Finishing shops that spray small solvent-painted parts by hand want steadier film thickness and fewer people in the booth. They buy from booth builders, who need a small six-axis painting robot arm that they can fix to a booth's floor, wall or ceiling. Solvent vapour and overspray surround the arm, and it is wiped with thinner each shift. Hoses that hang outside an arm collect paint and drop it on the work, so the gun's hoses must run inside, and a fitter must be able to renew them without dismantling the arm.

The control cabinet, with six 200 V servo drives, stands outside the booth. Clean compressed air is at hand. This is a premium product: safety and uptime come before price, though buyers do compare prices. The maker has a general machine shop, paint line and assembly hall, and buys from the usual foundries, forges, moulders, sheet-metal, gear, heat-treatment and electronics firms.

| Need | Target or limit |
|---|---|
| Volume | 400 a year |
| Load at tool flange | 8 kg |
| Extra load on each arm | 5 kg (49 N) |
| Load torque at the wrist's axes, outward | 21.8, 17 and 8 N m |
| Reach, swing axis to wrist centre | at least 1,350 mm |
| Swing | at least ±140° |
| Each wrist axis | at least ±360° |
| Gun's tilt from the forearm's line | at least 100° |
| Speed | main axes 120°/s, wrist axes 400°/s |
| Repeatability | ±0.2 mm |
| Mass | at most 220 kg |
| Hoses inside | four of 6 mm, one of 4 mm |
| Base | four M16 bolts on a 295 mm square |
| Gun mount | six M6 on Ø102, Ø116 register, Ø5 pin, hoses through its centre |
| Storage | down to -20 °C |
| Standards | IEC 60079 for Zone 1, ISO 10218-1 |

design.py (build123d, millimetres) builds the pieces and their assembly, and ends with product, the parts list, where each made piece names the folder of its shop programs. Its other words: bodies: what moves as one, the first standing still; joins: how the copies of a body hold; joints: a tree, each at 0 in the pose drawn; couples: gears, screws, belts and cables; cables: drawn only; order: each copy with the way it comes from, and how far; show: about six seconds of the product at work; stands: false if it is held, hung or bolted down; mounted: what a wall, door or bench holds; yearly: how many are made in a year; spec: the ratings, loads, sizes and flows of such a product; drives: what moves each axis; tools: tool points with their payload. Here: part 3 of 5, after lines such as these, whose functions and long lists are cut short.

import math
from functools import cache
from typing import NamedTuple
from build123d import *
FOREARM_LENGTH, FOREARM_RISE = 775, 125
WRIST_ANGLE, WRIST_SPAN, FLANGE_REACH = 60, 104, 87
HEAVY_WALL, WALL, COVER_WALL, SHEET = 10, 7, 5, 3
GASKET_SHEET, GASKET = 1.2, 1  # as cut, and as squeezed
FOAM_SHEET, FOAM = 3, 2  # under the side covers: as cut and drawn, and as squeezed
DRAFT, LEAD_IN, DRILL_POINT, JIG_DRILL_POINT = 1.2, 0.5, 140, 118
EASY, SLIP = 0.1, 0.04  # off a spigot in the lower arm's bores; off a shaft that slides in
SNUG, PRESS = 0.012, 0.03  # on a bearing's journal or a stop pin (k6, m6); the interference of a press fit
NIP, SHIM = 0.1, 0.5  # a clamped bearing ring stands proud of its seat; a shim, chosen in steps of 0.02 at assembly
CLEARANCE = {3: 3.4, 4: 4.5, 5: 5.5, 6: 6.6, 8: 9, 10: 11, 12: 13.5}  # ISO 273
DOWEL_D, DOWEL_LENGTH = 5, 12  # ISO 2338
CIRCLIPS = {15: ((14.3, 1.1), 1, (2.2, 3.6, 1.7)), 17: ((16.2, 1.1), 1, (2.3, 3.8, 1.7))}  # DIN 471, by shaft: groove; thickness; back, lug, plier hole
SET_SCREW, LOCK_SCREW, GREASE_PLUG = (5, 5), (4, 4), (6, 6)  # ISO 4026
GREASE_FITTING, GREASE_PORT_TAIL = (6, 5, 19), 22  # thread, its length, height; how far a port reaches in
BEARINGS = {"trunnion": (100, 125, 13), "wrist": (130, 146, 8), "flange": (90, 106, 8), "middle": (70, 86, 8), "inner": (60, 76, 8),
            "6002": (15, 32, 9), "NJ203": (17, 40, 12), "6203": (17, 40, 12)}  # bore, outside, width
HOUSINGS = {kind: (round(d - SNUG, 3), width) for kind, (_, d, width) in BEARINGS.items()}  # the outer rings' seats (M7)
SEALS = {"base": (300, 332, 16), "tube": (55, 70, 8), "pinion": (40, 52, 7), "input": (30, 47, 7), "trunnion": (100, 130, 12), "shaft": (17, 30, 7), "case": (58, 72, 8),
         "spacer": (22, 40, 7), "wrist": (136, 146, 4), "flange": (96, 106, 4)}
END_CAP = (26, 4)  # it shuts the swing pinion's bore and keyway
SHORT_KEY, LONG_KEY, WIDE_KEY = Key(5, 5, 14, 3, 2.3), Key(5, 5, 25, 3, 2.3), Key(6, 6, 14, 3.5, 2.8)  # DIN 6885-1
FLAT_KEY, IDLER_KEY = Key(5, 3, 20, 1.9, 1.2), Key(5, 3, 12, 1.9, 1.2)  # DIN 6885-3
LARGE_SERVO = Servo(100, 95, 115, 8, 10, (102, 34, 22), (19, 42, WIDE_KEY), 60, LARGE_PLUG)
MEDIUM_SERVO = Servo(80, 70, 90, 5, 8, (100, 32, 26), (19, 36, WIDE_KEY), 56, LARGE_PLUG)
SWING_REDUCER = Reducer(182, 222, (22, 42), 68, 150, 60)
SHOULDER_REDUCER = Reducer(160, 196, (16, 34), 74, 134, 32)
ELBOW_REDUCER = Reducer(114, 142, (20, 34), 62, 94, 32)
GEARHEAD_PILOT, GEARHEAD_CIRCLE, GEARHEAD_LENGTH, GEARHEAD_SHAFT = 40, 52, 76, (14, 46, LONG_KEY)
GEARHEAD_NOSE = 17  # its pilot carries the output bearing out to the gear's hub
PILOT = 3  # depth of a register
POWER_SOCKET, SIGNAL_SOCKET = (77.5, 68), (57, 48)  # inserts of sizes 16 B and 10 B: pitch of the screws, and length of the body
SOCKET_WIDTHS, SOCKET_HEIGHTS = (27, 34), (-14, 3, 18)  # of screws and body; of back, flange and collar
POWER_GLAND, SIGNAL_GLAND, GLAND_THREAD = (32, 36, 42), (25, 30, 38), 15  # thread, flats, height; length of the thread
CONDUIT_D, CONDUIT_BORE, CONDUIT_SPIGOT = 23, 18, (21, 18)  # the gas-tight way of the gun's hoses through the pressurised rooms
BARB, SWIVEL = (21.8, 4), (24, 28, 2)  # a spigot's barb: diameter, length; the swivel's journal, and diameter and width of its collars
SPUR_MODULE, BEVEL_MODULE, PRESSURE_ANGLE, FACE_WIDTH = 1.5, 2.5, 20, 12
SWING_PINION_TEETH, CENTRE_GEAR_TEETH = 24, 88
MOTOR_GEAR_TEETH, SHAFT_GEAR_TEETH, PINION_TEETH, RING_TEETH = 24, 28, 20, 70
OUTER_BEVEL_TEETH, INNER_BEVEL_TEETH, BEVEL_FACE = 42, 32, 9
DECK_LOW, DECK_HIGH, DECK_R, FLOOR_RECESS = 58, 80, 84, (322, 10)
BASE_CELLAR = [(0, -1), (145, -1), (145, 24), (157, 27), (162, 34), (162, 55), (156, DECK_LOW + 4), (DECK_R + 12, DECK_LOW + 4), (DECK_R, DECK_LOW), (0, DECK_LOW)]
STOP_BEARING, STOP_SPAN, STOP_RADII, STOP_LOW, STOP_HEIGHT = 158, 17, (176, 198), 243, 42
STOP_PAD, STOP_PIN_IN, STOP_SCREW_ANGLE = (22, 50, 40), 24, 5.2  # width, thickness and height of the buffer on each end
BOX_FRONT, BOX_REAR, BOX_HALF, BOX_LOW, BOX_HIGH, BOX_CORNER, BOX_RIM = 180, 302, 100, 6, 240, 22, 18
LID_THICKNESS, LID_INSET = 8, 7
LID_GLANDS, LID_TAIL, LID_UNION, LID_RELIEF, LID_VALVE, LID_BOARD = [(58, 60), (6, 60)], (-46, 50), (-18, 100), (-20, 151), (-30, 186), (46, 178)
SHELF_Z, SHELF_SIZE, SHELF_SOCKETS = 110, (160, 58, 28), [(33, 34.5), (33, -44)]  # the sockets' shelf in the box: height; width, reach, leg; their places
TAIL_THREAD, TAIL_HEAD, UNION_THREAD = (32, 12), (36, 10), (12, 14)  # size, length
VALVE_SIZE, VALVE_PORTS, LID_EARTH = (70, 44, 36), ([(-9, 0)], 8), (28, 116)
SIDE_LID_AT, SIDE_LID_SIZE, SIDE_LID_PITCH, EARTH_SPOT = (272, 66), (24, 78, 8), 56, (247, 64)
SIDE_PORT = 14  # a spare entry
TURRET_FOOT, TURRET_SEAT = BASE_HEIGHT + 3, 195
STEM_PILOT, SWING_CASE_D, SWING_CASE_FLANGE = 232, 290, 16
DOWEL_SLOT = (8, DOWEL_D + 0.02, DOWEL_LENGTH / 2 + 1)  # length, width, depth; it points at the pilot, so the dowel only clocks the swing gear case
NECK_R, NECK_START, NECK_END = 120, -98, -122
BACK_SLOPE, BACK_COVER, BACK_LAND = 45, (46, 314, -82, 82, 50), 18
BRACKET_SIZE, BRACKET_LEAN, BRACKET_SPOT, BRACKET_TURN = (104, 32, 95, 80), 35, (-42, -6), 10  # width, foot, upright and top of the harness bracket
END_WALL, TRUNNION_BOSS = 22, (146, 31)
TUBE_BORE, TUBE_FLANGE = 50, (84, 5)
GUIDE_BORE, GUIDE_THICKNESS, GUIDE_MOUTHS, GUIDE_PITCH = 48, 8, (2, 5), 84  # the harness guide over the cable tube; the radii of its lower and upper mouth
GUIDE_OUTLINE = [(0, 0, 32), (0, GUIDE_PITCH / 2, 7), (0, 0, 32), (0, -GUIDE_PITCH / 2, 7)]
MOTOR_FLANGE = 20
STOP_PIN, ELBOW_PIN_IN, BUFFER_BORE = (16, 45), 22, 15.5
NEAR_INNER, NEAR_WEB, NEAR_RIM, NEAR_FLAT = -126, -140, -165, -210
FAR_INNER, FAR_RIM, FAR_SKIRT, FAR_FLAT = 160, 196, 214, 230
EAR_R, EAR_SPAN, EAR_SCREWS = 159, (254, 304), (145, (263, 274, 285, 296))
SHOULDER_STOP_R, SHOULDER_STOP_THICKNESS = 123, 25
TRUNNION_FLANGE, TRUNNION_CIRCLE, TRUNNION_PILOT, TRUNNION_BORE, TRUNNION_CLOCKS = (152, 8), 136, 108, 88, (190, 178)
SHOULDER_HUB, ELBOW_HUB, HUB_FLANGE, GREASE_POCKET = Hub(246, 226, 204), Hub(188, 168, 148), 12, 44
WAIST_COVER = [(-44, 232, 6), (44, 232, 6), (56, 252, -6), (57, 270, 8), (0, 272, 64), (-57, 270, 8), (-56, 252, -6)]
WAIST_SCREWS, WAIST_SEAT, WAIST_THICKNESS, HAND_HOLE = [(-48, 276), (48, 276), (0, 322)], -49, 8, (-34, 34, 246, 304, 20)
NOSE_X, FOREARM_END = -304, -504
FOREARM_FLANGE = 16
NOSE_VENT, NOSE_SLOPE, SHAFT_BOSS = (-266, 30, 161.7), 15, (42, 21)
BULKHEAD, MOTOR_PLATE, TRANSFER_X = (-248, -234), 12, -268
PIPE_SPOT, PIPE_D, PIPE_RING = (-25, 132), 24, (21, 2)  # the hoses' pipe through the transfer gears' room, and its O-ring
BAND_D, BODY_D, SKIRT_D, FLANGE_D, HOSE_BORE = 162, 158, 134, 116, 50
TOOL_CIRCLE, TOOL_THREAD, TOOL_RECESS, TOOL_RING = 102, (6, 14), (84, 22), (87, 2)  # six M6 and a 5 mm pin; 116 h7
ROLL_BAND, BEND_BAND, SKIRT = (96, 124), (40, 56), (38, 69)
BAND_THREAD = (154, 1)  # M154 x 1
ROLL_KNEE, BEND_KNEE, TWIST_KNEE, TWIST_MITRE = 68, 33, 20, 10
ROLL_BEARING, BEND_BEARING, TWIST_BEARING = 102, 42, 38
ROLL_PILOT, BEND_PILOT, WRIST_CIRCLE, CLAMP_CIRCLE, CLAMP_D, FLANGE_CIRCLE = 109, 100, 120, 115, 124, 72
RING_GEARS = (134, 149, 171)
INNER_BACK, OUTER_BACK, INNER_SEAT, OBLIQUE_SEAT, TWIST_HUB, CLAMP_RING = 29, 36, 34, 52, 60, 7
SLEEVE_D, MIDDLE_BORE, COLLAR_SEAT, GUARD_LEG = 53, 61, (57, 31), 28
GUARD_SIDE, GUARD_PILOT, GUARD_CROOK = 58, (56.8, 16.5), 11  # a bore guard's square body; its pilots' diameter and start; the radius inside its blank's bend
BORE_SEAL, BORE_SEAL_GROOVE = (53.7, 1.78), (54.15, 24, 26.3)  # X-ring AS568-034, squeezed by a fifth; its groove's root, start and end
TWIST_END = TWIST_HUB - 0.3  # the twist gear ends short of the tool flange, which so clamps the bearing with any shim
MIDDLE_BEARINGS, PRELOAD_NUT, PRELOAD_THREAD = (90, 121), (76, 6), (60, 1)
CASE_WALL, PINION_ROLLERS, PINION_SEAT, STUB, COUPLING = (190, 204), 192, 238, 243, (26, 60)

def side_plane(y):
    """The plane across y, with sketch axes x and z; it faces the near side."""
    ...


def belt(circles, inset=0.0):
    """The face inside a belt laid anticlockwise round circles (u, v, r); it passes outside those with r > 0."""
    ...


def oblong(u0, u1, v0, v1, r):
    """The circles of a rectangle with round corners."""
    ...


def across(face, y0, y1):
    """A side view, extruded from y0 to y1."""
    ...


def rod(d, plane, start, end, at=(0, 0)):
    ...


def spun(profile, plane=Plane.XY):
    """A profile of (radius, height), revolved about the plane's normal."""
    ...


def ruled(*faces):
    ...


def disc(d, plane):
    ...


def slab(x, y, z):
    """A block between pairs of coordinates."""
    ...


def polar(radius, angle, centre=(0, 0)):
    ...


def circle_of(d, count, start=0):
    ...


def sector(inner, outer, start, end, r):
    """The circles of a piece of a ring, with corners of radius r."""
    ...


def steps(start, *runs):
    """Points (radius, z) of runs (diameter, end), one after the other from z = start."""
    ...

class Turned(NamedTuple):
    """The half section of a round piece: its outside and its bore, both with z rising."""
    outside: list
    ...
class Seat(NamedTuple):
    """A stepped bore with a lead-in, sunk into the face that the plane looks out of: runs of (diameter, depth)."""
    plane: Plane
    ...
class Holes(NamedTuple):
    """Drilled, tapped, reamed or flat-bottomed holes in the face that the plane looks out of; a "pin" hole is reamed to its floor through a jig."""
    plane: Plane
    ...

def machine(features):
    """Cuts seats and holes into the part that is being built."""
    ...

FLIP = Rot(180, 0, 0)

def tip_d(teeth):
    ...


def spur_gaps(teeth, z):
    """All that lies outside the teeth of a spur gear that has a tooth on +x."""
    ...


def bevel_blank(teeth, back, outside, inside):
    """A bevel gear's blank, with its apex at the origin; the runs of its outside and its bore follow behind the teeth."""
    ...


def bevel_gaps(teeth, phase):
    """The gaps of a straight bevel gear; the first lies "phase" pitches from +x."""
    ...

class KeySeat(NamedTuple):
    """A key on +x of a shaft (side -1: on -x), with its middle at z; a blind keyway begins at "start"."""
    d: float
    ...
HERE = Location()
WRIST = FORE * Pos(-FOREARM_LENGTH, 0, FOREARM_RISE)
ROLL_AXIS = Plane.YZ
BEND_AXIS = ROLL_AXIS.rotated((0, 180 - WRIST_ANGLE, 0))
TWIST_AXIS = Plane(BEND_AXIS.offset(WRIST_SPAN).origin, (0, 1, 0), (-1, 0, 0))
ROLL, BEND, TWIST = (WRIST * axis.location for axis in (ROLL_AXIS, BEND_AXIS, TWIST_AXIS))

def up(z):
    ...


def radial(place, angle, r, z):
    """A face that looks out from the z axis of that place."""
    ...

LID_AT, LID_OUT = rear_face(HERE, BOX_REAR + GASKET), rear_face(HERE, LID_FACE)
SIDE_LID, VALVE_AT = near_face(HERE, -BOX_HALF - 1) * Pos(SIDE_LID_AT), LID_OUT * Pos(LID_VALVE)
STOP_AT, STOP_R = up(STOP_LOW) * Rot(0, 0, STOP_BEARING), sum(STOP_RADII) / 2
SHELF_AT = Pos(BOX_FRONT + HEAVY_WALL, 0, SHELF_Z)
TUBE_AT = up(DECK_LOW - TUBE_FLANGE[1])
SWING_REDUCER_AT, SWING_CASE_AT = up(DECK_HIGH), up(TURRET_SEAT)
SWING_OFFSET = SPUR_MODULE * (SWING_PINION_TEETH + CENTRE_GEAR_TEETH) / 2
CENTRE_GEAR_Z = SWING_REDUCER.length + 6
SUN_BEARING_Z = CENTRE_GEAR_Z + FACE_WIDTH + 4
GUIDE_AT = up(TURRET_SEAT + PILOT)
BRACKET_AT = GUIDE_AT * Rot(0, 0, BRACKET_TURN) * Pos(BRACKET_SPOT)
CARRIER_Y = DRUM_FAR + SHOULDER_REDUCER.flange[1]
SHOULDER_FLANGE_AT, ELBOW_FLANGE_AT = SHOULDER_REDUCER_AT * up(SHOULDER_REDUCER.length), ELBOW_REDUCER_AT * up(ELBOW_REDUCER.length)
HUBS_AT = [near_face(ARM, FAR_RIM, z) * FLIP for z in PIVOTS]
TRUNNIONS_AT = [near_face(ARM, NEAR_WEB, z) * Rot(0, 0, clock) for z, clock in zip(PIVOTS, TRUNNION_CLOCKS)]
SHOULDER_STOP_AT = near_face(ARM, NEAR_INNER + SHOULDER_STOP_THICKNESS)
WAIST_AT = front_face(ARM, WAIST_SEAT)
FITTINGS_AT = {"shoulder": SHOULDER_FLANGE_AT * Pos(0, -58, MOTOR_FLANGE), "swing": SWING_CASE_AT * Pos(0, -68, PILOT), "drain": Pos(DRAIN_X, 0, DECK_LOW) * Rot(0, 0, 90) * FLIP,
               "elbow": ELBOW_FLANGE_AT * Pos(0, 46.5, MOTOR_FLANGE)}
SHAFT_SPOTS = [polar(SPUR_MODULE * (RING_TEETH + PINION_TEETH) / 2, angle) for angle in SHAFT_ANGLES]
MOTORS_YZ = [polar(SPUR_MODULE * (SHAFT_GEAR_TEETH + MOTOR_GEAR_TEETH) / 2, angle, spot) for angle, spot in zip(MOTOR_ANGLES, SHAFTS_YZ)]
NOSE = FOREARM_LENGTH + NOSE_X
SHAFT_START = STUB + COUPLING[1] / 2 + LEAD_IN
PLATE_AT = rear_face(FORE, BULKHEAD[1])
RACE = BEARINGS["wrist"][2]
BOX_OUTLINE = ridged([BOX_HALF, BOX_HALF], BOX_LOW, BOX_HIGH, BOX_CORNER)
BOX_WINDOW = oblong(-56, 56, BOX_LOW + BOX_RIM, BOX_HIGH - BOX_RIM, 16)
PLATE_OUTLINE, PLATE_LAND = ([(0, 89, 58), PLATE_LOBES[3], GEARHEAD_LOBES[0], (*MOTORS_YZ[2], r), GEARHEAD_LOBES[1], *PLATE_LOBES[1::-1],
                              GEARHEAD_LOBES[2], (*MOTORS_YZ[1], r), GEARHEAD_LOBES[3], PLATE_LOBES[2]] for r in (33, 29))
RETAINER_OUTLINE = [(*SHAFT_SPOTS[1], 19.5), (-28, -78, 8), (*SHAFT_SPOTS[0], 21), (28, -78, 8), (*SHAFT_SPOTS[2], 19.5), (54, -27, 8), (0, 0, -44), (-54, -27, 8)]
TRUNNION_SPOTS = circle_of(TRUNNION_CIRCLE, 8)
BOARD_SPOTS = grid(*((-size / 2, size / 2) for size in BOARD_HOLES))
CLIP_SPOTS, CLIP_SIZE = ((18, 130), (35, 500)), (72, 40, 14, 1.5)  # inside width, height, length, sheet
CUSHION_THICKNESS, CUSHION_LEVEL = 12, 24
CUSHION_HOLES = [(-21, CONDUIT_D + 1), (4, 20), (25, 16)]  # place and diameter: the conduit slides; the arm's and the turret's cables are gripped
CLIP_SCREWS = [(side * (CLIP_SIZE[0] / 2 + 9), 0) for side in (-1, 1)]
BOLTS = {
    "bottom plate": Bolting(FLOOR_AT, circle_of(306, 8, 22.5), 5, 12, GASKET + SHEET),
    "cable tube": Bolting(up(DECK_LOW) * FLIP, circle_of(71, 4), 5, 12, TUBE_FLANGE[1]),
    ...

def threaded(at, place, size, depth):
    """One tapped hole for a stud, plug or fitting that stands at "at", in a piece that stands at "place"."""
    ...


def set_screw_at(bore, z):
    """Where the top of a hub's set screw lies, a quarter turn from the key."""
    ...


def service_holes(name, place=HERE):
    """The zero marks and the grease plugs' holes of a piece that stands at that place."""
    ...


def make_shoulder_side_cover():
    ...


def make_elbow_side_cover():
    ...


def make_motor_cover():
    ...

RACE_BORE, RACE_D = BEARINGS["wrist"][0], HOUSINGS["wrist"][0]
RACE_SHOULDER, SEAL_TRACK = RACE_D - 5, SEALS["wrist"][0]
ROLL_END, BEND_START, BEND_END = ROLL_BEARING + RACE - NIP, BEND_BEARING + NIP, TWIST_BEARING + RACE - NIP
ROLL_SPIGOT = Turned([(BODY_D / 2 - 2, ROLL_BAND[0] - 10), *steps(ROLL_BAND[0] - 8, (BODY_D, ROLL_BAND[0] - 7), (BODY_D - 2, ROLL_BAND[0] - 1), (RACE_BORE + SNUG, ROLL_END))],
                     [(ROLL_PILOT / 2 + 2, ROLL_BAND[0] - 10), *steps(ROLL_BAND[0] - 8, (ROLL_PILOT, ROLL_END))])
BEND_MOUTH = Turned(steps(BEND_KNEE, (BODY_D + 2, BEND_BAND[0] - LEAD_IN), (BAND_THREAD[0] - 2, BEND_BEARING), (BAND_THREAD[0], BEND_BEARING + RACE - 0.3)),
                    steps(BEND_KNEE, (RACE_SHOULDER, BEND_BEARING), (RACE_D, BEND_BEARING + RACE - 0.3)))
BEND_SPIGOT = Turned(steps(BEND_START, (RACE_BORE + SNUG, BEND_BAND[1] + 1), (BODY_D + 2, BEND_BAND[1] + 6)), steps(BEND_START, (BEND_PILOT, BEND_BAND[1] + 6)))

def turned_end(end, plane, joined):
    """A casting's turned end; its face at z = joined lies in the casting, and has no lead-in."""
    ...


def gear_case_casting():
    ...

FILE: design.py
GEAR_CASE_CUTS = [
    Seat(ROLL_AXIS.offset(PINION_SEAT), [(HOUSINGS["6203"][0], PINION_SEAT - PINION_ROLLERS), (35, PINION_SEAT - CASE_WALL[0] + 1)], SHAFT_SPOTS),
    Seat(ROLL_AXIS.offset(CASE_WALL[1]), [(SEALS["case"][1], SEALS["case"][2] + 2), (66, CASE_WALL[1] - CASE_WALL[0] + 1)]),
    *BOLTS["retainer"].tapped(WRIST), *BOLTS["forearm tip"].tapped(WRIST), *service_holes("Wrist gear case", WRIST)]


def make_wrist_gear_case():
    with BuildPart() as case:
        add(gear_case_casting())
        machine(GEAR_CASE_CUTS)
    return case.part


def roll_body_skin():
    knee = ROLL_AXIS.rotated((0, 180, 0))
    with BuildPart() as skin:
        add(ruled(disc(BODY_D, knee.offset(-ROLL_KNEE)), disc(BODY_D + 2, BEND_AXIS.offset(BEND_KNEE))))
        add(rod(BODY_D, ROLL_AXIS, ROLL_KNEE, ROLL_BAND[0] - 8))
    return skin.part


def roll_body_casting():
    knee, room_r = ROLL_AXIS.rotated((0, 180, 0)), BODY_D / 2 - WALL + 1
    with BuildPart() as body:
        add(roll_body_skin())
        add(ruled(disc(2 * room_r, knee.offset(-ROLL_KNEE)), disc(RACE_SHOULDER + 1, BEND_AXIS.offset(BEND_KNEE - COVER_WALL))), mode=Mode.SUBTRACT)
        add(rod(RACE_SHOULDER, BEND_AXIS, BEND_KNEE - COVER_WALL, BEND_KNEE), mode=Mode.SUBTRACT)
        add(spun([(0, ROLL_KNEE), (room_r, ROLL_KNEE), (room_r - 3, ROLL_KNEE + 12), (ROLL_PILOT / 2, ROLL_KNEE + 17), (ROLL_PILOT / 2, ROLL_BAND[0]), (0, ROLL_BAND[0])], ROLL_AXIS), mode=Mode.SUBTRACT)
        add(spun(ROLL_SPIGOT.points(), ROLL_AXIS))
        add(turned_end(BEND_MOUTH, BEND_AXIS, BEND_KNEE))
    return body.part


ROLL_BODY_CUTS = [*BOLTS["roll gear"].tapped(BEND), *service_holes("Roll body", BEND)]


def make_roll_body():
    """It stands on axis 5."""
    with BuildPart() as body:
        add(BEND_AXIS.location.inverse() * roll_body_casting())
        machine(ROLL_BODY_CUTS)
    return body.part


def bend_body_skin():
    mitre = TWIST_AXIS.offset(TWIST_KNEE).rotated((0, -TWIST_MITRE, 0))
    with BuildPart() as skin:
        add(ruled(disc(BODY_D + 2, BEND_AXIS.offset(BEND_BAND[1] + 6)), disc(SKIRT_D + 1, mitre), disc(SKIRT_D, TWIST_AXIS.offset(SKIRT[0] - 2))))
        add(rod(CLAMP_D, TWIST_AXIS, SKIRT[0] - 3, BEND_END))
    return skin.part


def bend_body_casting():
    with BuildPart() as body:
        add(bend_body_skin())
        add(turned_end(BEND_SPIGOT, BEND_AXIS, BEND_SPIGOT.outside[-1][1]))
        add(spun([(0, BEND_BAND[1]), (BEND_PILOT / 2, BEND_BAND[1]), (BEND_PILOT / 2, 72), (48, 76), (48, WRIST_SPAN), (36, WRIST_SPAN + 22), (0, WRIST_SPAN + 22)], BEND_AXIS), mode=Mode.SUBTRACT)
        add(spun([(0, -22), (36, -22), (49, 0), (49, BEND_END), (0, BEND_END)], TWIST_AXIS), mode=Mode.SUBTRACT)
    return body.part


BEND_BODY_CUTS = [Seat(TWIST_AXIS.offset(BEND_END), [(HOUSINGS["flange"][0], RACE - NIP), (BEARINGS["flange"][1] - 5, RACE + 6)]),
                  *BOLTS["bend gear"].tapped(WRIST), *BOLTS["clamp ring"].tapped(WRIST), *service_holes("Bend body", WRIST)]


def make_bend_body():
    with BuildPart() as body:
        add(bend_body_casting())
        machine(BEND_BODY_CUTS)
    return body.part


# ================================================================ Round pieces: each lies about z
class Round(NamedTuple):
    """A turned piece and what is cut into it."""
    section: Turned
    cuts: list = []
    spur: tuple = ()  # teeth, z of their first face
    bevel: tuple = ()  # teeth, phase
    keyways: list = []
    key_seats: list = []


def round_piece(piece):
    with BuildPart() as part:
        revolve(piece.section.sketch(), Axis.Z)
        if piece.spur:
            extrude(spur_gaps(*piece.spur), FACE_WIDTH, (0, 0, 1), mode=Mode.SUBTRACT)
        if piece.bevel:
            add(bevel_gaps(*piece.bevel), mode=Mode.SUBTRACT)
        for seat in piece.keyways:
            add(seat.keyway(), mode=Mode.SUBTRACT)
        for seat in piece.key_seats:
            extrude(seat.sketch(), seat.key.height, mode=Mode.SUBTRACT)
        machine(piece.cuts)
    return part.part


def bush(bore, d, start, end):
    return Turned(steps(start, (d, end)), steps(start, (bore, end)))


# ---- Axis 1
TUBE_TOP = TURRET_SEAT + PILOT - 1 - DECK_LOW + TUBE_FLANGE[1]  # its rim lies under the harness guide
CABLE_TUBE = Round(Turned(steps(0, TUBE_FLANGE, (SEALS["tube"][0] - SLIP, TUBE_TOP)), [(TUBE_BORE / 2 + 3, 0), *steps(3, (TUBE_BORE, TUBE_TOP))]), BOLTS["cable tube"].passing(TUBE_AT))
SUN_D = BEARINGS["middle"][0]
SUN_KEY = KeySeat(SUN_D, WIDE_KEY, CENTRE_GEAR_Z + 8)
CENTRE_HUB = (84, SUN_BEARING_Z - SHIM)  # a shim on it meets the bearing's inner ring
CENTRE_GEAR = Round(Turned(steps(CENTRE_GEAR_Z, (tip_d(CENTRE_GEAR_TEETH), CENTRE_GEAR_Z + FACE_WIDTH), CENTRE_HUB), steps(CENTRE_GEAR_Z, (SUN_D, CENTRE_HUB[1]))),
                    spur=(CENTRE_GEAR_TEETH, CENTRE_GEAR_Z), keyways=[SUN_KEY])
PINION_SCREW_AT, MOTOR_GEAR_SCREW_AT = set_screw_at(LARGE_SERVO.shaft[0], 20), set_screw_at(GEARHEAD_SHAFT[0], 26)
PINION_NOSE, PINION_LENGTH = -3, 39
SWING_PINION = Round(Turned(steps(PINION_NOSE, (32, 0), (tip_d(SWING_PINION_TEETH), FACE_WIDTH), (31, 28), (SEALS["pinion"][0], PINION_LENGTH)),  # its teeth pass through the seal
                            steps(PINION_NOSE, (END_CAP[0], PINION_NOSE + END_CAP[1]), (LARGE_SERVO.shaft[0], PINION_LENGTH))),
                     [threaded(PINION_SCREW_AT * up(1), HERE, SET_SCREW[0], 8)], spur=(SWING_PINION_TEETH, 0), keyways=[KeySeat(LARGE_SERVO.shaft[0], LARGE_SERVO.shaft[2], 0)])
SWING_CASE_LOW = DECK_HIGH + SWING_REDUCER.flange[1] - TURRET_SEAT
SWING_CASE_ROOF = DECK_HIGH + SUN_BEARING_Z - TURRET_SEAT
SWING_CASE_WALL = Turned([*steps(SWING_CASE_LOW, (SWING_REDUCER.flange_d, -SWING_CASE_FLANGE), (SWING_CASE_D, 0), (STEM_PILOT - SLIP, PILOT))])
SWING_CASE_ROOM = [(0, SWING_CASE_LOW), *steps(SWING_CASE_LOW, (SWING_REDUCER.pilot, SWING_CASE_LOW + 10)), (93, SWING_CASE_LOW + 12), (93, -16), (87, -9), (58, -9), (54, -13), (53, SWING_CASE_ROOF), (0, SWING_CASE_ROOF)]
SWING_CASE_CUTS = [
    Seat(Plane(up(SWING_CASE_LOW) * FLIP), [(SWING_REDUCER.pilot, 12)]),
    Seat(Plane(up(SWING_CASE_ROOF) * FLIP), [HOUSINGS["middle"], (81, RACE + 2), (SEALS["tube"][1], RACE + 11), (58, PILOT - SWING_CASE_ROOF + 0.5)]),
    Seat(Plane(up(PILOT)), [(LARGE_SERVO.pilot, PILOT + 1), (SEALS["pinion"][1], PILOT + 10), (44, PILOT - SWING_CASE_ROOF + 0.5)], [(SWING_OFFSET, 0)]),
    Holes(Plane(up(PILOT)), [(106, -53), (106, 53)], 12, PILOT, "flat"),  # reliefs between pilot and motor pad
    threaded(FITTINGS_AT["swing"], SWING_CASE_AT, GREASE_FITTING[0], 14),
    *BOLTS["swing case"]._replace(dowels=[]).passing(SWING_CASE_AT),
    *(cut for joint in ("swing reducer", "swing motor", "turret bracket", "turret guide") for cut in BOLTS[joint].tapped(SWING_CASE_AT))]
SWING_MOTOR_PAD = oblong(SWING_OFFSET - 20, SWING_OFFSET + LARGE_SERVO.frame / 2, -LARGE_SERVO.frame / 2, LARGE_SERVO.frame / 2, 12)


def swing_case_casting():
    with BuildPart() as case:
        revolve(SWING_CASE_WALL.sketch(), Axis.Z)
        extrude(belt(SWING_MOTOR_PAD), PILOT, (0, 0, 1))
        add(spun(SWING_CASE_ROOM) - slab((20, 200), (-54, 54), (SWING_CASE_ROOF, 0)), mode=Mode.SUBTRACT)
        add(rod(46, Plane.XY, SWING_CASE_LOW + 22, SWING_CASE_ROOF, (SWING_OFFSET, 0)), mode=Mode.SUBTRACT)  # the pinion's room
    return case.part


def dowel_slot():
    with BuildSketch() as slot:
        with Locations(*BOLTS["swing case"].dowels):
            SlotOverall(*DOWEL_SLOT[:2])
    return slot.sketch


def make_swing_gear_case():
    with BuildPart() as case:
        add(swing_case_casting())
        extrude(dowel_slot(), -DOWEL_SLOT[2], mode=Mode.SUBTRACT)
        chamfer(case.edges(Select.LAST).group_by(Axis.Z)[-1], LEAD_IN)
        machine(SWING_CASE_CUTS)
    return case.part


# ---- Axes 2 and 3
def motor_flange(joint, reducer, servo, place):
    seat = MOTOR_FLANGE - PILOT - 1
    section = Turned(steps(-PILOT, (reducer.carrier_d + 1 - SLIP, 0), (reducer.pilot - 1, MOTOR_FLANGE)),
                     steps(-PILOT, (40, seat - SEALS["input"][2] - 2), (SEALS["input"][1], seat), (servo.pilot, MOTOR_FLANGE)))
    return Round(section, [*BOLTS[f"{joint} flange"].passing(place), *BOLTS[f"{joint} motor"].tapped(place), threaded(FITTINGS_AT[joint], place, GREASE_FITTING[0], MOTOR_FLANGE + PILOT + 2)])


def hub_plate(joint, k, hub, reducer):
    seat, grip = CARRIER_Y - FAR_RIM, BOLTS[f"{joint} hub"].grip
    flange = [(hub.d, grip), (hub.circle - 15, HUB_FLANGE)] if grip < HUB_FLANGE else [(hub.d, HUB_FLANGE)]
    section = Turned(steps(seat - PILOT, (hub.spigot - EASY, 0), *flange), steps(seat - PILOT, (reducer.carrier_d, seat), (GREASE_POCKET, seat + 5), (0, HUB_FLANGE)))
    return Round(section, [*BOLTS[f"{joint} hub"].passing(HUBS_AT[k]), *BOLTS[f"{joint} carrier"].passing(HUBS_AT[k]),
                           threaded(up(HUB_FLANGE), HERE, 10, HUB_FLANGE - seat)])


SHOULDER_MOTOR_FLANGE = motor_flange("shoulder", SHOULDER_REDUCER, LARGE_SERVO, SHOULDER_FLANGE_AT)
ELBOW_MOTOR_FLANGE = motor_flange("elbow", ELBOW_REDUCER, MEDIUM_SERVO, ELBOW_FLANGE_AT)
SHOULDER_HUB_PLATE = hub_plate("shoulder", 0, SHOULDER_HUB, SHOULDER_REDUCER)
ELBOW_HUB_PLATE = hub_plate("elbow", 1, ELBOW_HUB, ELBOW_REDUCER)
TRUNNION_TIP = NEAR_WEB - NECK_END - TRUNNION_BOSS[1]  # the reducer locates the arm, so the shoulder stands clear of the bearing
TRUNNION = Round(Turned([(48.5, TRUNNION_TIP), *steps(TRUNNION_TIP + 3, (BEARINGS["trunnion"][0] + SNUG, NEAR_WEB - NECK_END - 0.5), (TRUNNION_PILOT - EASY, 0), TRUNNION_FLANGE)],
                        [(TRUNNION_BORE / 2 + 2, TRUNNION_TIP), *steps(TRUNNION_TIP + 2, (TRUNNION_BORE, 3)), (TRUNNION_BORE / 2 + 5, TRUNNION_FLANGE[1])]),
                 [Holes(Plane(up(TRUNNION_FLANGE[1])), TRUNNION_SPOTS, CLEARANCE[6], TRUNNION_FLANGE[1] + 0.3), *BOLTS["arm earth"].tapped(TRUNNIONS_AT[0], through=TRUNNION_FLANGE[1])])

# ---- The drives along the forearm, in roll sizes
STUB_D, JOURNAL_D = BEARINGS["6002"][0], BEARINGS["6203"][0]
TRANSFER = FOREARM_LENGTH + TRANSFER_X
STUB_KEY, FRONT_KEY, REAR_KEY = (KeySeat(STUB_D, LONG_KEY, z) for z in (STUB + COUPLING[1] / 4, STUB + 3 * COUPLING[1] / 4, TRANSFER - 4))


def grooved(d, at):
    """The runs of a shaft up to a circlip's groove and through it."""
    groove, width = CIRCLIPS[d][0]
    return (d + SNUG, at), (groove, at + width)


def pinion_shaft(k):
    first = RING_GEARS[k]
    runs = (tip_d(PINION_TEETH), first + FACE_WIDTH), (22, PINION_ROLLERS), *grooved(JOURNAL_D, PINION_SEAT), (JOURNAL_D + SNUG, STUB), (STUB_D + PRESS, SHAFT_START - 1)
    return Round(Turned(steps(first, *runs)), spur=(PINION_TEETH, first), key_seats=[STUB_KEY])


ROLL_PINION, BEND_PINION, TWIST_PINION = (pinion_shaft(k) for k in range(3))
PINION_SPACER = Round(bush(JOURNAL_D - SNUG, SEALS["spacer"][0], PINION_ROLLERS + BEARINGS["NJ203"][2], PINION_SEAT - BEARINGS["6203"][2]))  # pressed on; the track of the pinion's seal
SHAFT_COUPLING = Round(bush(STUB_D, COUPLING[0], STUB, STUB + COUPLING[1]), keyways=[STUB_KEY])  # shrunk onto both stubs, so that it has no play
SHAFT_TRACK = (NOSE - SHAFT_BOSS[1] - 2, NOSE - BEARINGS["6002"][2])  # hardened, for the seal
DRIVE_SHAFT = Round(Turned(steps(SHAFT_START, (STUB_D + PRESS, STUB + COUPLING[1]), (19, SHAFT_TRACK[0]), (SEALS["shaft"][0], SHAFT_TRACK[1]), *grooved(STUB_D, TRANSFER + FACE_WIDTH),
                                 (STUB_D + SNUG, TRANSFER + FACE_WIDTH + 4))), key_seats=[FRONT_KEY, REAR_KEY])
SHAFT_GEAR = Round(Turned(steps(NOSE, (20, NOSE + 1), (26, TRANSFER), (tip_d(SHAFT_GEAR_TEETH), TRANSFER + FACE_WIDTH)), steps(NOSE, (STUB_D, TRANSFER + FACE_WIDTH))),
                   spur=(SHAFT_GEAR_TEETH, TRANSFER), keyways=[REAR_KEY])
MOTOR_GEAR_END = BULKHEAD[1] + MOTOR_PLATE - TRANSFER_X
MOTOR_GEAR = Round(Turned(steps(GEARHEAD_NOSE + 1, (26, MOTOR_GEAR_END - FACE_WIDTH), (tip_d(MOTOR_GEAR_TEETH), MOTOR_GEAR_END)), steps(GEARHEAD_NOSE + 1, (GEARHEAD_SHAFT[0], MOTOR_GEAR_END))),
                   [threaded(MOTOR_GEAR_SCREW_AT * up(1), HERE, SET_SCREW[0], 8)], spur=(MOTOR_GEAR_TEETH, MOTOR_GEAR_END - FACE_WIDTH), keyways=[KeySeat(GEARHEAD_SHAFT[0], GEARHEAD_SHAFT[2], 0)])

# ---- The wrist's gears; a bevel gear has its apex at the origin
MIDDLE_D, MIDDLE_SEAT = BEARINGS["middle"][0], HOUSINGS["middle"][0]
INNER_D, INNER_SEAT_D = BEARINGS["inner"][0], HOUSINGS["inner"][0]
ROLL_FACE = ROLL_BEARING + RACE
INNER_BEARINGS = (INNER_SEAT, RING_GEARS[1] + FACE_WIDTH - RACE)
TUBE_END, NUT_FACE = CASE_WALL[1] + 2, RING_GEARS[2] + FACE_WIDTH
BEND_HUB_START, TWIST_HUB_START = MIDDLE_BEARINGS[1] + RACE, INNER_BEARINGS[1] + RACE
ABUTMENT = 6  # on the diameter of a shoulder or shim that meets an inner ring
# A shim behind each bevel gear sets its depth of mesh. The preload nut then draws the four angular bearings of both drive tubes up in one chain.
BEND_KEYS, TWIST_KEYS = ([KeySeat(d, FLAT_KEY, start + 0.5 + FLAT_KEY.length / 2, side) for side in (1, -1)] for d, start in ((MIDDLE_D, BEND_HUB_START), (INNER_D, TWIST_HUB_START)))
ROLL_GEAR_TUBE = Round(Turned(steps(MIDDLE_BEARINGS[0], (ROLL_PILOT - SLIP, ROLL_FACE), (SEAL_TRACK, ROLL_FACE + CLAMP_RING), (98, RING_GEARS[0]), (tip_d(RING_TEETH), RING_GEARS[0] + FACE_WIDTH)),
                              steps(MIDDLE_BEARINGS[0], (MIDDLE_SEAT, MIDDLE_BEARINGS[0] + RACE), (MIDDLE_SEAT - 5, MIDDLE_BEARINGS[1]), (MIDDLE_SEAT, BEND_HUB_START), (88, RING_GEARS[0] + FACE_WIDTH))),
                       BOLTS["roll gear"].passing(ROLL), spur=(RING_TEETH, RING_GEARS[0]))
BEND_DRIVE_TUBE = Round(bevel_blank(OUTER_BEVEL_TEETH, OUTER_BACK, [(88, 48), (MIDDLE_D + ABUTMENT, MIDDLE_BEARINGS[0] - SHIM), (MIDDLE_D + SNUG, INNER_BEARINGS[1] - 1)],
                                    [(0, INNER_SEAT - 1), (INNER_SEAT_D, INNER_SEAT + RACE), (INNER_SEAT_D - 5, INNER_SEAT + RACE + 1), (MIDDLE_BORE, INNER_BEARINGS[1] - 1)]),
                        bevel=(OUTER_BEVEL_TEETH, 0.5), key_seats=BEND_KEYS)
TWIST_DRIVE_TUBE = Round(bevel_blank(INNER_BEVEL_TEETH, INNER_BACK, [(INNER_D + ABUTMENT, INNER_SEAT - SHIM), (INNER_D + SNUG, NUT_FACE - 1), (PRELOAD_THREAD[0] - 1.6, NUT_FACE + 1),
                                                                     (PRELOAD_THREAD[0], NUT_FACE + PRELOAD_NUT[1] + 1), (SEALS["case"][0], TUBE_END)], [COLLAR_SEAT, (SLEEVE_D, TUBE_END)]),
                         bevel=(INNER_BEVEL_TEETH, 0), key_seats=TWIST_KEYS)
BEND_RING_GEAR = Round(Turned(steps(BEND_HUB_START, (MIDDLE_D + ABUTMENT, BEND_HUB_START + 1), (82, RING_GEARS[1]), (tip_d(RING_TEETH), TWIST_HUB_START)),
                              steps(BEND_HUB_START, (MIDDLE_D, INNER_BEARINGS[1]), (INNER_SEAT_D, TWIST_HUB_START))), spur=(RING_TEETH, RING_GEARS[1]), keyways=BEND_KEYS)
TWIST_RING_GEAR = Round(Turned(steps(TWIST_HUB_START, (INNER_D + ABUTMENT, TWIST_HUB_START + 1), (72, RING_GEARS[2]), (tip_d(RING_TEETH), NUT_FACE)), steps(TWIST_HUB_START, (INNER_D, NUT_FACE))),
                        spur=(RING_TEETH, RING_GEARS[2]), keyways=TWIST_KEYS)
TUBE_NUT = Round(bush(PRELOAD_THREAD[0], PRELOAD_NUT[0], NUT_FACE, NUT_FACE + PRELOAD_NUT[1]),
                 [Holes(Plane(up(NUT_FACE + PRELOAD_NUT[1])), circle_of((PRELOAD_THREAD[0] + PRELOAD_NUT[0]) / 2, 4), 4, PRELOAD_NUT[1] + 0.3)])  # for a pin spanner
BEND_GEAR = Round(bevel_blank(OUTER_BEVEL_TEETH, OUTER_BACK, [(SEAL_TRACK, BEND_BEARING - SHIM), (BEND_PILOT - SLIP, BEND_BEARING + RACE), (86, OBLIQUE_SEAT + RACE)],
                              [(0, INNER_SEAT - 1), (INNER_SEAT_D, INNER_SEAT + RACE), (INNER_SEAT_D - 5, OBLIQUE_SEAT), (INNER_SEAT_D, OBLIQUE_SEAT + RACE)]),
                  BOLTS["bend gear"].passing(BEND), bevel=(OUTER_BEVEL_TEETH, 0))
SLEEVE_START, SLEEVE_COLLAR = GUARD_LEG + 0.4, (COLLAR_SEAT[0] - EASY, COLLAR_SEAT[1])
OBLIQUE_END, IDLER_END, IDLER_HUB = WRIST_SPAN - INNER_BACK, WRIST_SPAN - OBLIQUE_SEAT - RACE - SHIM, 72
# Two keys clock the oblique gear. It is pressed home on shims, inner rings and a spacer, so the press bypasses the balls; the spacer is ground
# to match the bend gear's web, which gives the paired bearings their preload. Retaining compound seals its seat, and both bevels' thrust shuts the stack.
OBLIQUE_KEYS = [KeySeat(INNER_D, IDLER_KEY, OBLIQUE_END - 2 - IDLER_KEY.length / 2, side) for side in (1, -1)]
IDLER_RELIEF = (INNER_D + 3, SLEEVE_START + 2)  # the blind keyways run out in it, short of the X-ring's track
OBLIQUE_SPACER = Round(bush(INNER_D + 2 * EASY, INNER_D + ABUTMENT, INNER_SEAT + RACE, OBLIQUE_SEAT))
OBLIQUE_SHAFT = Round(bevel_blank(INNER_BEVEL_TEETH, INNER_BACK, [(INNER_D + ABUTMENT, INNER_SEAT - SHIM), (INNER_D + SNUG, OBLIQUE_END)], [(COLLAR_SEAT[0], SLEEVE_START), (SLEEVE_D, OBLIQUE_END)]),
                      bevel=(INNER_BEVEL_TEETH, 0.5), key_seats=OBLIQUE_KEYS)
OBLIQUE_GEAR = Round(bevel_blank(INNER_BEVEL_TEETH, INNER_BACK, [(IDLER_HUB, IDLER_END - 1), (INNER_D + ABUTMENT, IDLER_END)], [(COLLAR_SEAT[0], SLEEVE_START), IDLER_RELIEF, (INNER_D - PRESS, IDLER_END)]),
                     bevel=(INNER_BEVEL_TEETH, 0.5), keyways=[seat._replace(start=IDLER_RELIEF[1] - 1) for seat in OBLIQUE_KEYS])
TWIST_D, TWIST_FACE = BEARINGS["flange"][0], TWIST_BEARING + RACE
TWIST_GEAR = Round(bevel_blank(INNER_BEVEL_TEETH, TWIST_BEARING - 4, [(SEALS["flange"][0], TWIST_BEARING - SHIM), (TWIST_D + SNUG, TWIST_HUB - 3), (TWIST_D - SLIP, TWIST_END)],
                               [COLLAR_SEAT, (SLEEVE_D, TWIST_END)]), BOLTS["tool flange"].tapped(TWIST), bevel=(INNER_BEVEL_TEETH, 0))


def guard_sleeve(end, *collar):
    """The liner of a tube's bore; the bore guards keep it from creeping out."""
    return Round(Turned(steps(SLEEVE_START, *collar, (SLEEVE_D + 2 * PRESS, end)), steps(SLEEVE_START, (HOSE_BORE, end))))


GUARD_ENDS = [(*polar(GUARD_SIDE / 2 - 2, leg + side, polar(GUARD_LEG, leg)), 2) for leg in (180 + WRIST_ANGLE, 0) for side in (-90, 90)]
GUARD_OUTLINE = [(0, 0, GUARD_SIDE / 2), *GUARD_ENDS[:2], (*polar((GUARD_SIDE / 2 + GUARD_CROOK) / math.cos(math.radians(WRIST_ANGLE / 2)), WRIST_ANGLE / 2 - 90), -GUARD_CROOK), *GUARD_ENDS[2:]]
GUARD_SPIGOT = [*steps(GUARD_PILOT[1], (GUARD_PILOT[0], BORE_SEAL_GROOVE[1]), BORE_SEAL_GROOVE[::2], (GUARD_PILOT[0], GUARD_LEG - LEAD_IN)), (GUARD_PILOT[0] / 2 - LEAD_IN, GUARD_LEG)]
GUARD_BORE = [(HOSE_BORE / 2 - 6, -16), *steps(-6, (HOSE_BORE, GUARD_LEG))]  # the two bores' coned ends ease the outside of the bend


def make_bore_guard():
    """An elbow that parts the hoses from a bevel pair. The hollow gears' ground bores turn on its pilots, which locate it and take the hoses' push off its X-rings."""
    end = GUARD_LEG + 3
    with BuildPart() as guard:
        add(across(belt(GUARD_OUTLINE), -GUARD_SIDE / 2, GUARD_SIDE / 2))
        for axis in (ROLL_AXIS, BEND_AXIS):
            add(spun([(0, GUARD_BORE[0][1]), *GUARD_BORE, *GUARD_SPIGOT[::-1], (GUARD_SIDE, GUARD_PILOT[1]), (GUARD_SIDE, end), (0, end)], axis), mode=Mode.SUBTRACT)
    return guard.part


ROLL_SLEEVE, BEND_SLEEVE, TWIST_SLEEVE = guard_sleeve(TUBE_END + 1, SLEEVE_COLLAR), guard_sleeve(WRIST_SPAN - SLEEVE_START), guard_sleeve(TWIST_HUB + 1, SLEEVE_COLLAR)
SEAL_RING = Round(bush(TWIST_D - PRESS, SEALS["flange"][0], TWIST_FACE, TWIST_HUB - 2))
WEAR_RING = Round(bush(RACE_BORE - 2 * PRESS, SEAL_TRACK, ROLL_BAND[0] - 1 - ROLL_BEARING, 0))  # a wrist seal's hard track, and its bearing's shoulder
BEARING_CLAMP = Round(Turned(steps(TWIST_FACE, (CLAMP_D, TWIST_FACE + CLAMP_RING)), steps(TWIST_FACE, (SEALS["flange"][1] - 5, TWIST_FACE + 2), (SEALS["flange"][1], TWIST_FACE + CLAMP_RING))),
                      BOLTS["clamp ring"].passing(TWIST))


# ---- The wrist's bright rings
LOCK_SCREW_AT, SPANNER_HOLES_AT = radial(HERE, 0, BAND_D / 2, 5), [radial(HERE, angle, BAND_D / 2, -2) for angle in (-30, 30)]


def band(width):
    """A ring nut that clamps a main bearing's outer ring at z = 0 and carries the seal. A pin spanner draws it up on a greased thread, and a brass-tipped screw locks it."""
    lip = ROLL_BAND[0] - ROLL_BEARING
    return Round(Turned(steps(lip, (BAND_D, width + lip)), steps(lip, (SEALS["wrist"][1], -1.5), (RACE_SHOULDER, 0), (BAND_THREAD[0] + 0.5, 2), (BAND_THREAD[0], width + lip))),
                 [threaded(LOCK_SCREW_AT, HERE, LOCK_SCREW[0], 6), *(Holes(Plane(at), [(0, 0)], 4, 2.5, "pin") for at in SPANNER_HOLES_AT)])


ROLL_RING_NUT, BEND_RING_NUT = (band(end - start) for start, end in (ROLL_BAND, BEND_BAND))
TOOL_FACE = Plane(up(FLANGE_REACH))
TOOL_FLANGE = Round(Turned([(SKIRT_D / 2, SKIRT[0]), (SKIRT_D / 2, SKIRT[1] - 3), (SKIRT_D / 2 - 3, SKIRT[1]), *steps(SKIRT[1], (FLANGE_D, FLANGE_REACH))],
                           steps(SKIRT[0], (CLAMP_D + 3, TWIST_HUB - 2), (TWIST_D, TWIST_HUB), (SLEEVE_D + 4, FLANGE_REACH - TOOL_RECESS[1]), (TOOL_RECESS[0], FLANGE_REACH - 1.5),
                                 (TOOL_RING[0] + 2 * TOOL_RING[1], FLANGE_REACH))),
                    [Holes(TOOL_FACE, circle_of(TOOL_CIRCLE, 6), *TOOL_THREAD, "tap"), Holes(TOOL_FACE, circle_of(TOOL_CIRCLE, 1, 270), DOWEL_D, 7, "ream"), *BOLTS["tool flange"].passing(TWIST),
                     *service_holes("Tool flange", TWIST)])


# ---- The hoses' way out of the pressurised rooms: pressed into the motor plate, and sealed in the forearm's root wall
def barbed(start):
    """The outside of a spigot for the conduit; the cuff's clamp lies behind its barb."""
    (d, length), (barb_d, barb) = CONDUIT_SPIGOT, BARB
    return [*steps(start, (d, start + length - barb), (barb_d, start + length - barb + 1)), (d / 2 - 0.2, start + length)]


PIPE_MOUTH, PIPE_RING_Z, PIPE_END = NOSE_X - FOREARM_FLANGE + 1 - BULKHEAD[1], NOSE_X - 7 - BULKHEAD[1], MOTOR_PLATE + 2 + CONDUIT_SPIGOT[1]

HOSE_PIPE = Round(Turned([*steps(PIPE_MOUTH, (PIPE_D - EASY, PIPE_RING_Z - 0.7 * PIPE_RING[1]), (PIPE_RING[0], PIPE_RING_Z + 0.7 * PIPE_RING[1]), (PIPE_D - EASY, 0), (PIPE_D + PRESS, MOTOR_PLATE),
                                 (PIPE_D + 3, MOTOR_PLATE + 2)), *barbed(MOTOR_PLATE + 2)], steps(PIPE_MOUTH, (CONDUIT_BORE, PIPE_END))))


def make_hose_pipe():
    return round_piece(HOSE_PIPE)


def make_cable_tube():
    return round_piece(CABLE_TUBE)


def make_centre_gear():
    return round_piece(CENTRE_GEAR)


def make_swing_pinion():
    return round_piece(SWING_PINION)


def make_shoulder_motor_flange():
    return round_piece(SHOULDER_MOTOR_FLANGE)


def make_elbow_motor_flange():
    return round_piece(ELBOW_MOTOR_FLANGE)


def make_shoulder_hub_plate():
    return round_piece(SHOULDER_HUB_PLATE)


def make_elbow_hub_plate():
    return round_piece(ELBOW_HUB_PLATE)


def make_trunnion():
    return round_piece(TRUNNION)


def make_roll_pinion():
    return round_piece(ROLL_PINION)


def make_bend_pinion():
    return round_piece(BEND_PINION)


def make_twist_pinion():
    return round_piece(TWIST_PINION)


def make_pinion_spacer():
    return round_piece(PINION_SPACER)


def make_shaft_coupling():
    return round_piece(SHAFT_COUPLING)


def make_drive_shaft():
    return round_piece(DRIVE_SHAFT)


def make_shaft_gear():
    return round_piece(SHAFT_GEAR)


def make_motor_gear():
    return round_piece(MOTOR_GEAR)


def make_roll_gear_tube():
    return round_piece(ROLL_GEAR_TUBE)


def make_bend_drive_tube():
    return round_piece(BEND_DRIVE_TUBE)


def make_twist_drive_tube():
    return round_piece(TWIST_DRIVE_TUBE)


def make_bend_ring_gear():
    return round_piece(BEND_RING_GEAR)


def make_twist_ring_gear():
    return round_piece(TWIST_RING_GEAR)


def make_bend_gear():
    return round_piece(BEND_GEAR)


def make_oblique_shaft():
    return round_piece(OBLIQUE_SHAFT)


def make_oblique_gear():
    return round_piece(OBLIQUE_GEAR)


def make_oblique_spacer():
    return round_piece(OBLIQUE_SPACER)


def make_twist_gear():
    return round_piece(TWIST_GEAR)


def make_roll_sleeve():
    return round_piece(ROLL_SLEEVE)


def make_bend_sleeve():
    return round_piece(BEND_SLEEVE)


def make_twist_sleeve():
    return round_piece(TWIST_SLEEVE)


def make_seal_ring():
    return round_piece(SEAL_RING)


def make_wear_ring():
    return round_piece(WEAR_RING)


def make_preload_nut():
    return round_piece(TUBE_NUT)


def make_bearing_clamp():
    return round_piece(BEARING_CLAMP)


def make_roll_ring_nut():
    return round_piece(ROLL_RING_NUT)


def make_bend_ring_nut():
    return round_piece(BEND_RING_NUT)


def make_tool_flange():
    return round_piece(TOOL_FLANGE)


# ================================================================ Plates, gaskets and milled pieces: each lies on z = 0
def flat_piece(outline, thickness, holes=(), window=None):
    """A piece cut from sheet; holes: pairs of spots and diameter."""
    with BuildPart() as part:
        with BuildSketch():
            add(outline)
            if window:
                add(window, mode=Mode.SUBTRACT)
            for spots, d in holes:
                with Locations(*spots):
                    Circle(d / 2, mode=Mode.SUBTRACT)
        extrude(amount=thickness)
    return part.part


def screw_holes(joint):
    return BOLTS[joint].spots, CLEARANCE[BOLTS[joint].size]


def make_bottom_plate():
    return flat_piece(disc(FLOOR_RECESS[0] - 1, Plane.XY), SHEET, [screw_holes("bottom plate")])


def make_bottom_gasket():
    return flat_piece(disc(FLOOR_RECESS[0] - 1, Plane.XY), GASKET, [screw_holes("bottom plate")], disc(2 * BASE_CELLAR[1][0], Plane.XY))


def make_turret_cover():
    return flat_piece(belt(oblong(*BACK_COVER)), SHEET, [screw_holes("turret cover")])


def make_turret_gasket():
    return flat_piece(belt(oblong(*BACK_COVER)), GASKET, [screw_holes("turret cover")], belt(oblong(*BACK_COVER), BACK_LAND))


def make_lid_gasket():
    return flat_piece(belt(BOX_OUTLINE, LID_INSET), GASKET, [screw_holes("lid")], belt(BOX_OUTLINE, BOX_RIM))


def make_box_gasket():
    return flat_piece(belt(BOX_OUTLINE), GASKET, [screw_holes("box")], belt(BOX_WINDOW))


def make_side_lid_gasket():
    return flat_piece(belt(SIDE_LID_OUTLINE), GASKET, [screw_holes("side lid"), ([(0, 0)], SIDE_PORT)])


def make_valve_gasket():
    return flat_piece(belt(oblong(-VALVE_SIZE[0] / 2, VALVE_SIZE[0] / 2, -VALVE_SIZE[1] / 2, VALVE_SIZE[1] / 2, 3)), GASKET, [screw_holes("valve"), VALVE_PORTS])


def make_waist_gasket():
    return flat_piece(belt(WAIST_COVER), GASKET, [screw_holes("waist cover")], belt(oblong(*HAND_HOLE)))


def rim_gasket(cover, rim, thickness):
    """A gasket with the outline of a cover's rim."""
    face = rim.to_local_coords(cover).faces().filter_by(Plane.XY).filter_by_position(Axis.Z, -0.01, 0.01).sort_by(SortBy.AREA)[-1]
    return flat_piece(face, thickness)


def make_shoulder_side_gasket():
    return rim_gasket(make_shoulder_side_cover(), side_plane(NEAR_RIM - FOAM), FOAM_SHEET)


def make_elbow_side_gasket():
    return rim_gasket(make_elbow_side_cover(), side_plane(NEAR_RIM - FOAM), FOAM_SHEET)


def make_motor_cover_gasket():
    return rim_gasket(make_motor_cover(), Plane.XY, GASKET)


def make_bearing_retainer():
    return flat_piece(belt(RETAINER_OUTLINE), SHEET, [screw_holes("retainer"), (SHAFT_SPOTS, 32)])


def make_middle_shim():
    return flat_piece(disc(MIDDLE_D + ABUTMENT, Plane.XY), SHIM, [([(0, 0)], MIDDLE_D + 2 * EASY)])


def make_inner_shim():
    return flat_piece(disc(INNER_D + ABUTMENT, Plane.XY), SHIM, [([(0, 0)], INNER_D + 2 * EASY)])


def make_bend_shim():
    return flat_piece(disc(SEAL_TRACK, Plane.XY), SHIM, [([(0, 0)], BEND_PILOT + 2 * EASY), screw_holes("bend gear"), (BOLTS["bend gear"].dowels, CLEARANCE[DOWEL_D])])


def make_twist_shim():
    return flat_piece(disc(TWIST_D + ABUTMENT, Plane.XY), SHIM, [([(0, 0)], TWIST_D + 2 * EASY)])


GUIDE_CUTS = BOLTS["turret guide"].passing(GUIDE_AT)


def make_harness_guide():
    """A bell mouth that turns with the turret, and keeps the harness off the rim of the standing cable tube."""
    with BuildPart() as guide:
        extrude(belt(GUIDE_OUTLINE), GUIDE_THICKNESS, (0, 0, 1))
        Hole(GUIDE_BORE / 2)
        for end, radius in zip((0, -1), GUIDE_MOUTHS):
            fillet(guide.faces().sort_by(Axis.Z)[end].inner_wires().edges(), radius)
        machine(GUIDE_CUTS)
    return guide.part


SHELF_TAPS = [cut for joint in ("power socket", "signal socket") for cut in BOLTS[joint].tapped(SHELF_AT, through=SHEET)]


def shelf_windows():
    with BuildSketch() as windows:
        for spot, (_, length) in zip(SHELF_SOCKETS, (POWER_SOCKET, SIGNAL_SOCKET)):
            with Locations(spot):
                RectangleRounded(SOCKET_WIDTHS[1] + 1, length + 1, 2)
    return windows.sketch


def make_socket_shelf():
    """It holds the supply's sockets inside the purged box."""
    width, reach, leg = SHELF_SIZE
    with BuildPart() as shelf:
        with BuildSketch(Plane.XZ):
            with BuildLine():
                FilletPolyline((SHEET / 2, -leg), (SHEET / 2, -SHEET / 2), (reach, -SHEET / 2), radius=1.5 * SHEET)
            trace(line_width=SHEET)
        extrude(amount=width / 2, both=True)
        extrude(shelf_windows(), -SHEET, mode=Mode.SUBTRACT)
        machine([*BOLTS["shelf"].passing(SHELF_AT), *SHELF_TAPS])
    return shelf.part


BRACKET_TAPS = BOLTS["clip 3"].tapped(BRACKET_AT, through=SHEET)


def make_harness_bracket():
    """It holds the turret's clip over the cable tube, so that the swing's twist ends there."""
    width, foot, upright, top = BRACKET_SIZE
    with BuildPart() as bracket:
        with BuildSketch(Plane.XZ):
            with BuildLine():
                FilletPolyline((-foot, SHEET / 2), (0, SHEET / 2), (0, upright), polar(top, 90 + BRACKET_LEAN, (0, upright)), radius=1.5 * SHEET)
            trace(line_width=SHEET)
        extrude(amount=width / 2, both=True)
        machine([*BOLTS["turret bracket"].passing(BRACKET_AT), *BRACKET_TAPS])
    return bracket.part


def make_harness_clip():
    width, height, length, sheet = CLIP_SIZE
    with BuildPart() as clip:
        with BuildSketch(Plane.XZ):
            with BuildLine():
                leg, foot = (width + sheet) / 2, CLIP_SCREWS[1][0] + 6
                FilletPolyline((-foot, sheet / 2), (-leg, sheet / 2), (-leg, height + sheet / 2), (leg, height + sheet / 2), (leg, sheet / 2), (foot, sheet / 2), radius=1.5 * sheet)
            trace(line_width=sheet)
        extrude(amount=length / 2, both=True)
        machine([Holes(Plane(up(sheet)), CLIP_SCREWS, CLEARANCE[4], sheet)])
    return clip.part


def make_harness_cushion():
    """It fills a clip, and opens at its slits to go round the harness."""
    width, height, _, sheet = CLIP_SIZE
    with BuildPart() as cushion:
        with BuildSketch():
            RectangleRounded(width, height, sheet, align=(Align.CENTER, Align.MIN))
            for x, d in CUSHION_HOLES:
                with Locations((x, CUSHION_LEVEL)):
                    Rectangle(2, CUSHION_LEVEL, align=(Align.CENTER, Align.MAX), mode=Mode.SUBTRACT)
                    Circle(d / 2, mode=Mode.SUBTRACT)
        extrude(amount=CUSHION_THICKNESS)
    return cushion.part


LID_TOP = Plane(up(LID_THICKNESS))
LID_CUTS = [*BOLTS["lid"].passing(LID_AT), *BOLTS["rails"].passing(LID_AT, sink=LID_THICKNESS - BOLTS["rails"].grip), *BOLTS["valve"].tapped(LID_AT, through=LID_THICKNESS),
            Holes(LID_TOP, [LID_TAIL], TAIL_THREAD[0], LID_THICKNESS + 4, "tap"), Holes(LID_TOP, [LID_UNION, LID_RELIEF], UNION_THREAD[0], LID_THICKNESS + 4, "tap"),
            *(Holes(LID_TOP, [spot], gland[0], LID_THICKNESS + 4, "tap") for spot, gland in zip(LID_GLANDS, (POWER_GLAND, SIGNAL_GLAND))),
            Holes(Plane(LID_TOP.location * Pos(LID_VALVE)), *VALVE_PORTS, LID_THICKNESS + 0.3), *BOLTS["lid earth"].tapped(LID_AT, through=LID_THICKNESS),
            Holes(LID_TOP, [(LID_BOARD[0] + u, LID_BOARD[1] + v) for u, v in BOARD_SPOTS], 3, LID_THICKNESS + 2, "tap")]


def lid_blank():
    return belt(BOX_OUTLINE, LID_INSET)


def make_connector_lid():
    with BuildPart() as lid:
        extrude(lid_blank(), LID_THICKNESS, (0, 0, 1))
        machine(LID_CUTS)
    return lid.part


SIDE_LID_OUTLINE = oblong(-SIDE_LID_SIZE[0] / 2, SIDE_LID_SIZE[0] / 2, -SIDE_LID_SIZE[1] / 2, SIDE_LID_SIZE[1] / 2, 8)
SIDE_LID_CUTS = BOLTS["side lid"].passing(SIDE_LID * up(GASKET), sink=GASKET + SIDE_LID_SIZE[2] - BOLTS["side lid"].grip)


def make_side_lid():
    with BuildPart() as lid:
        extrude(belt(SIDE_LID_OUTLINE), SIDE_LID_SIZE[2], (0, 0, 1))
        machine(SIDE_LID_CUTS)
    return lid.part


WAIST_COVER_CUTS = BOLTS["waist cover"].passing(WAIST_AT * up(GASKET), sink=GASKET + WAIST_THICKNESS - BOLTS["waist cover"].grip)


def make_waist_cover():
    with BuildPart() as cover:
        extrude(belt(WAIST_COVER), WAIST_THICKNESS, (0, 0, 1))
        machine(WAIST_COVER_CUTS)
    return cover.part


MOTOR_PLATE_CUTS = [Seat(Plane(up(MOTOR_PLATE)), [(GEARHEAD_PILOT, MOTOR_PLATE + 0.5)], MOTORS_YZ), Seat(Plane(up(MOTOR_PLATE)), [(PIPE_D, MOTOR_PLATE + 0.5)], [PIPE_SPOT]),
                    *BOLTS["motor plate"].passing(PLATE_AT), *(cut for k in range(3) for cut in BOLTS[f"gearhead {k}"].passing(PLATE_AT, sink=MOTOR_PLATE - BOLTS["gearhead 0"].grip))]


def make_wrist_motor_plate():
    with BuildPart() as plate:
        extrude(belt(PLATE_OUTLINE), MOTOR_PLATE, (0, 0, 1))
        machine(MOTOR_PLATE_CUTS)
    return plate.part


SWING_STOP_OUTLINE = sector(*STOP_RADII, -STOP_SPAN / 2, STOP_SPAN / 2, 2)
SWING_STOP_CUTS = [*BOLTS["swing stop"].passing(STOP_AT, sink=STOP_HEIGHT - BOLTS["swing stop"].grip),
                   Holes(Plane(up(STOP_HEIGHT)), [(STOP_R, 0)], STOP_PIN[0] + 0.05, STOP_PIN[1] - STOP_PIN_IN + 1, "ream")]  # the pin takes the blow, not the screws


def make_swing_stop():
    with BuildPart() as stop:
        extrude(belt(SWING_STOP_OUTLINE), STOP_HEIGHT, (0, 0, 1))
        machine(SWING_STOP_CUTS)
    return stop.part


SHOULDER_STOP_OUTLINE = sector(SHOULDER_STOP_R, EAR_R - 1, *EAR_SPAN, 3)
SHOULDER_STOP_CUTS = BOLTS["shoulder stop"].tapped(SHOULDER_STOP_AT, through=SHOULDER_STOP_THICKNESS)


def make_shoulder_stop():
    with BuildPart() as stop:
        extrude(belt(SHOULDER_STOP_OUTLINE), SHOULDER_STOP_THICKNESS, (0, 0, 1))
        machine(SHOULDER_STOP_CUTS)
    return stop.part
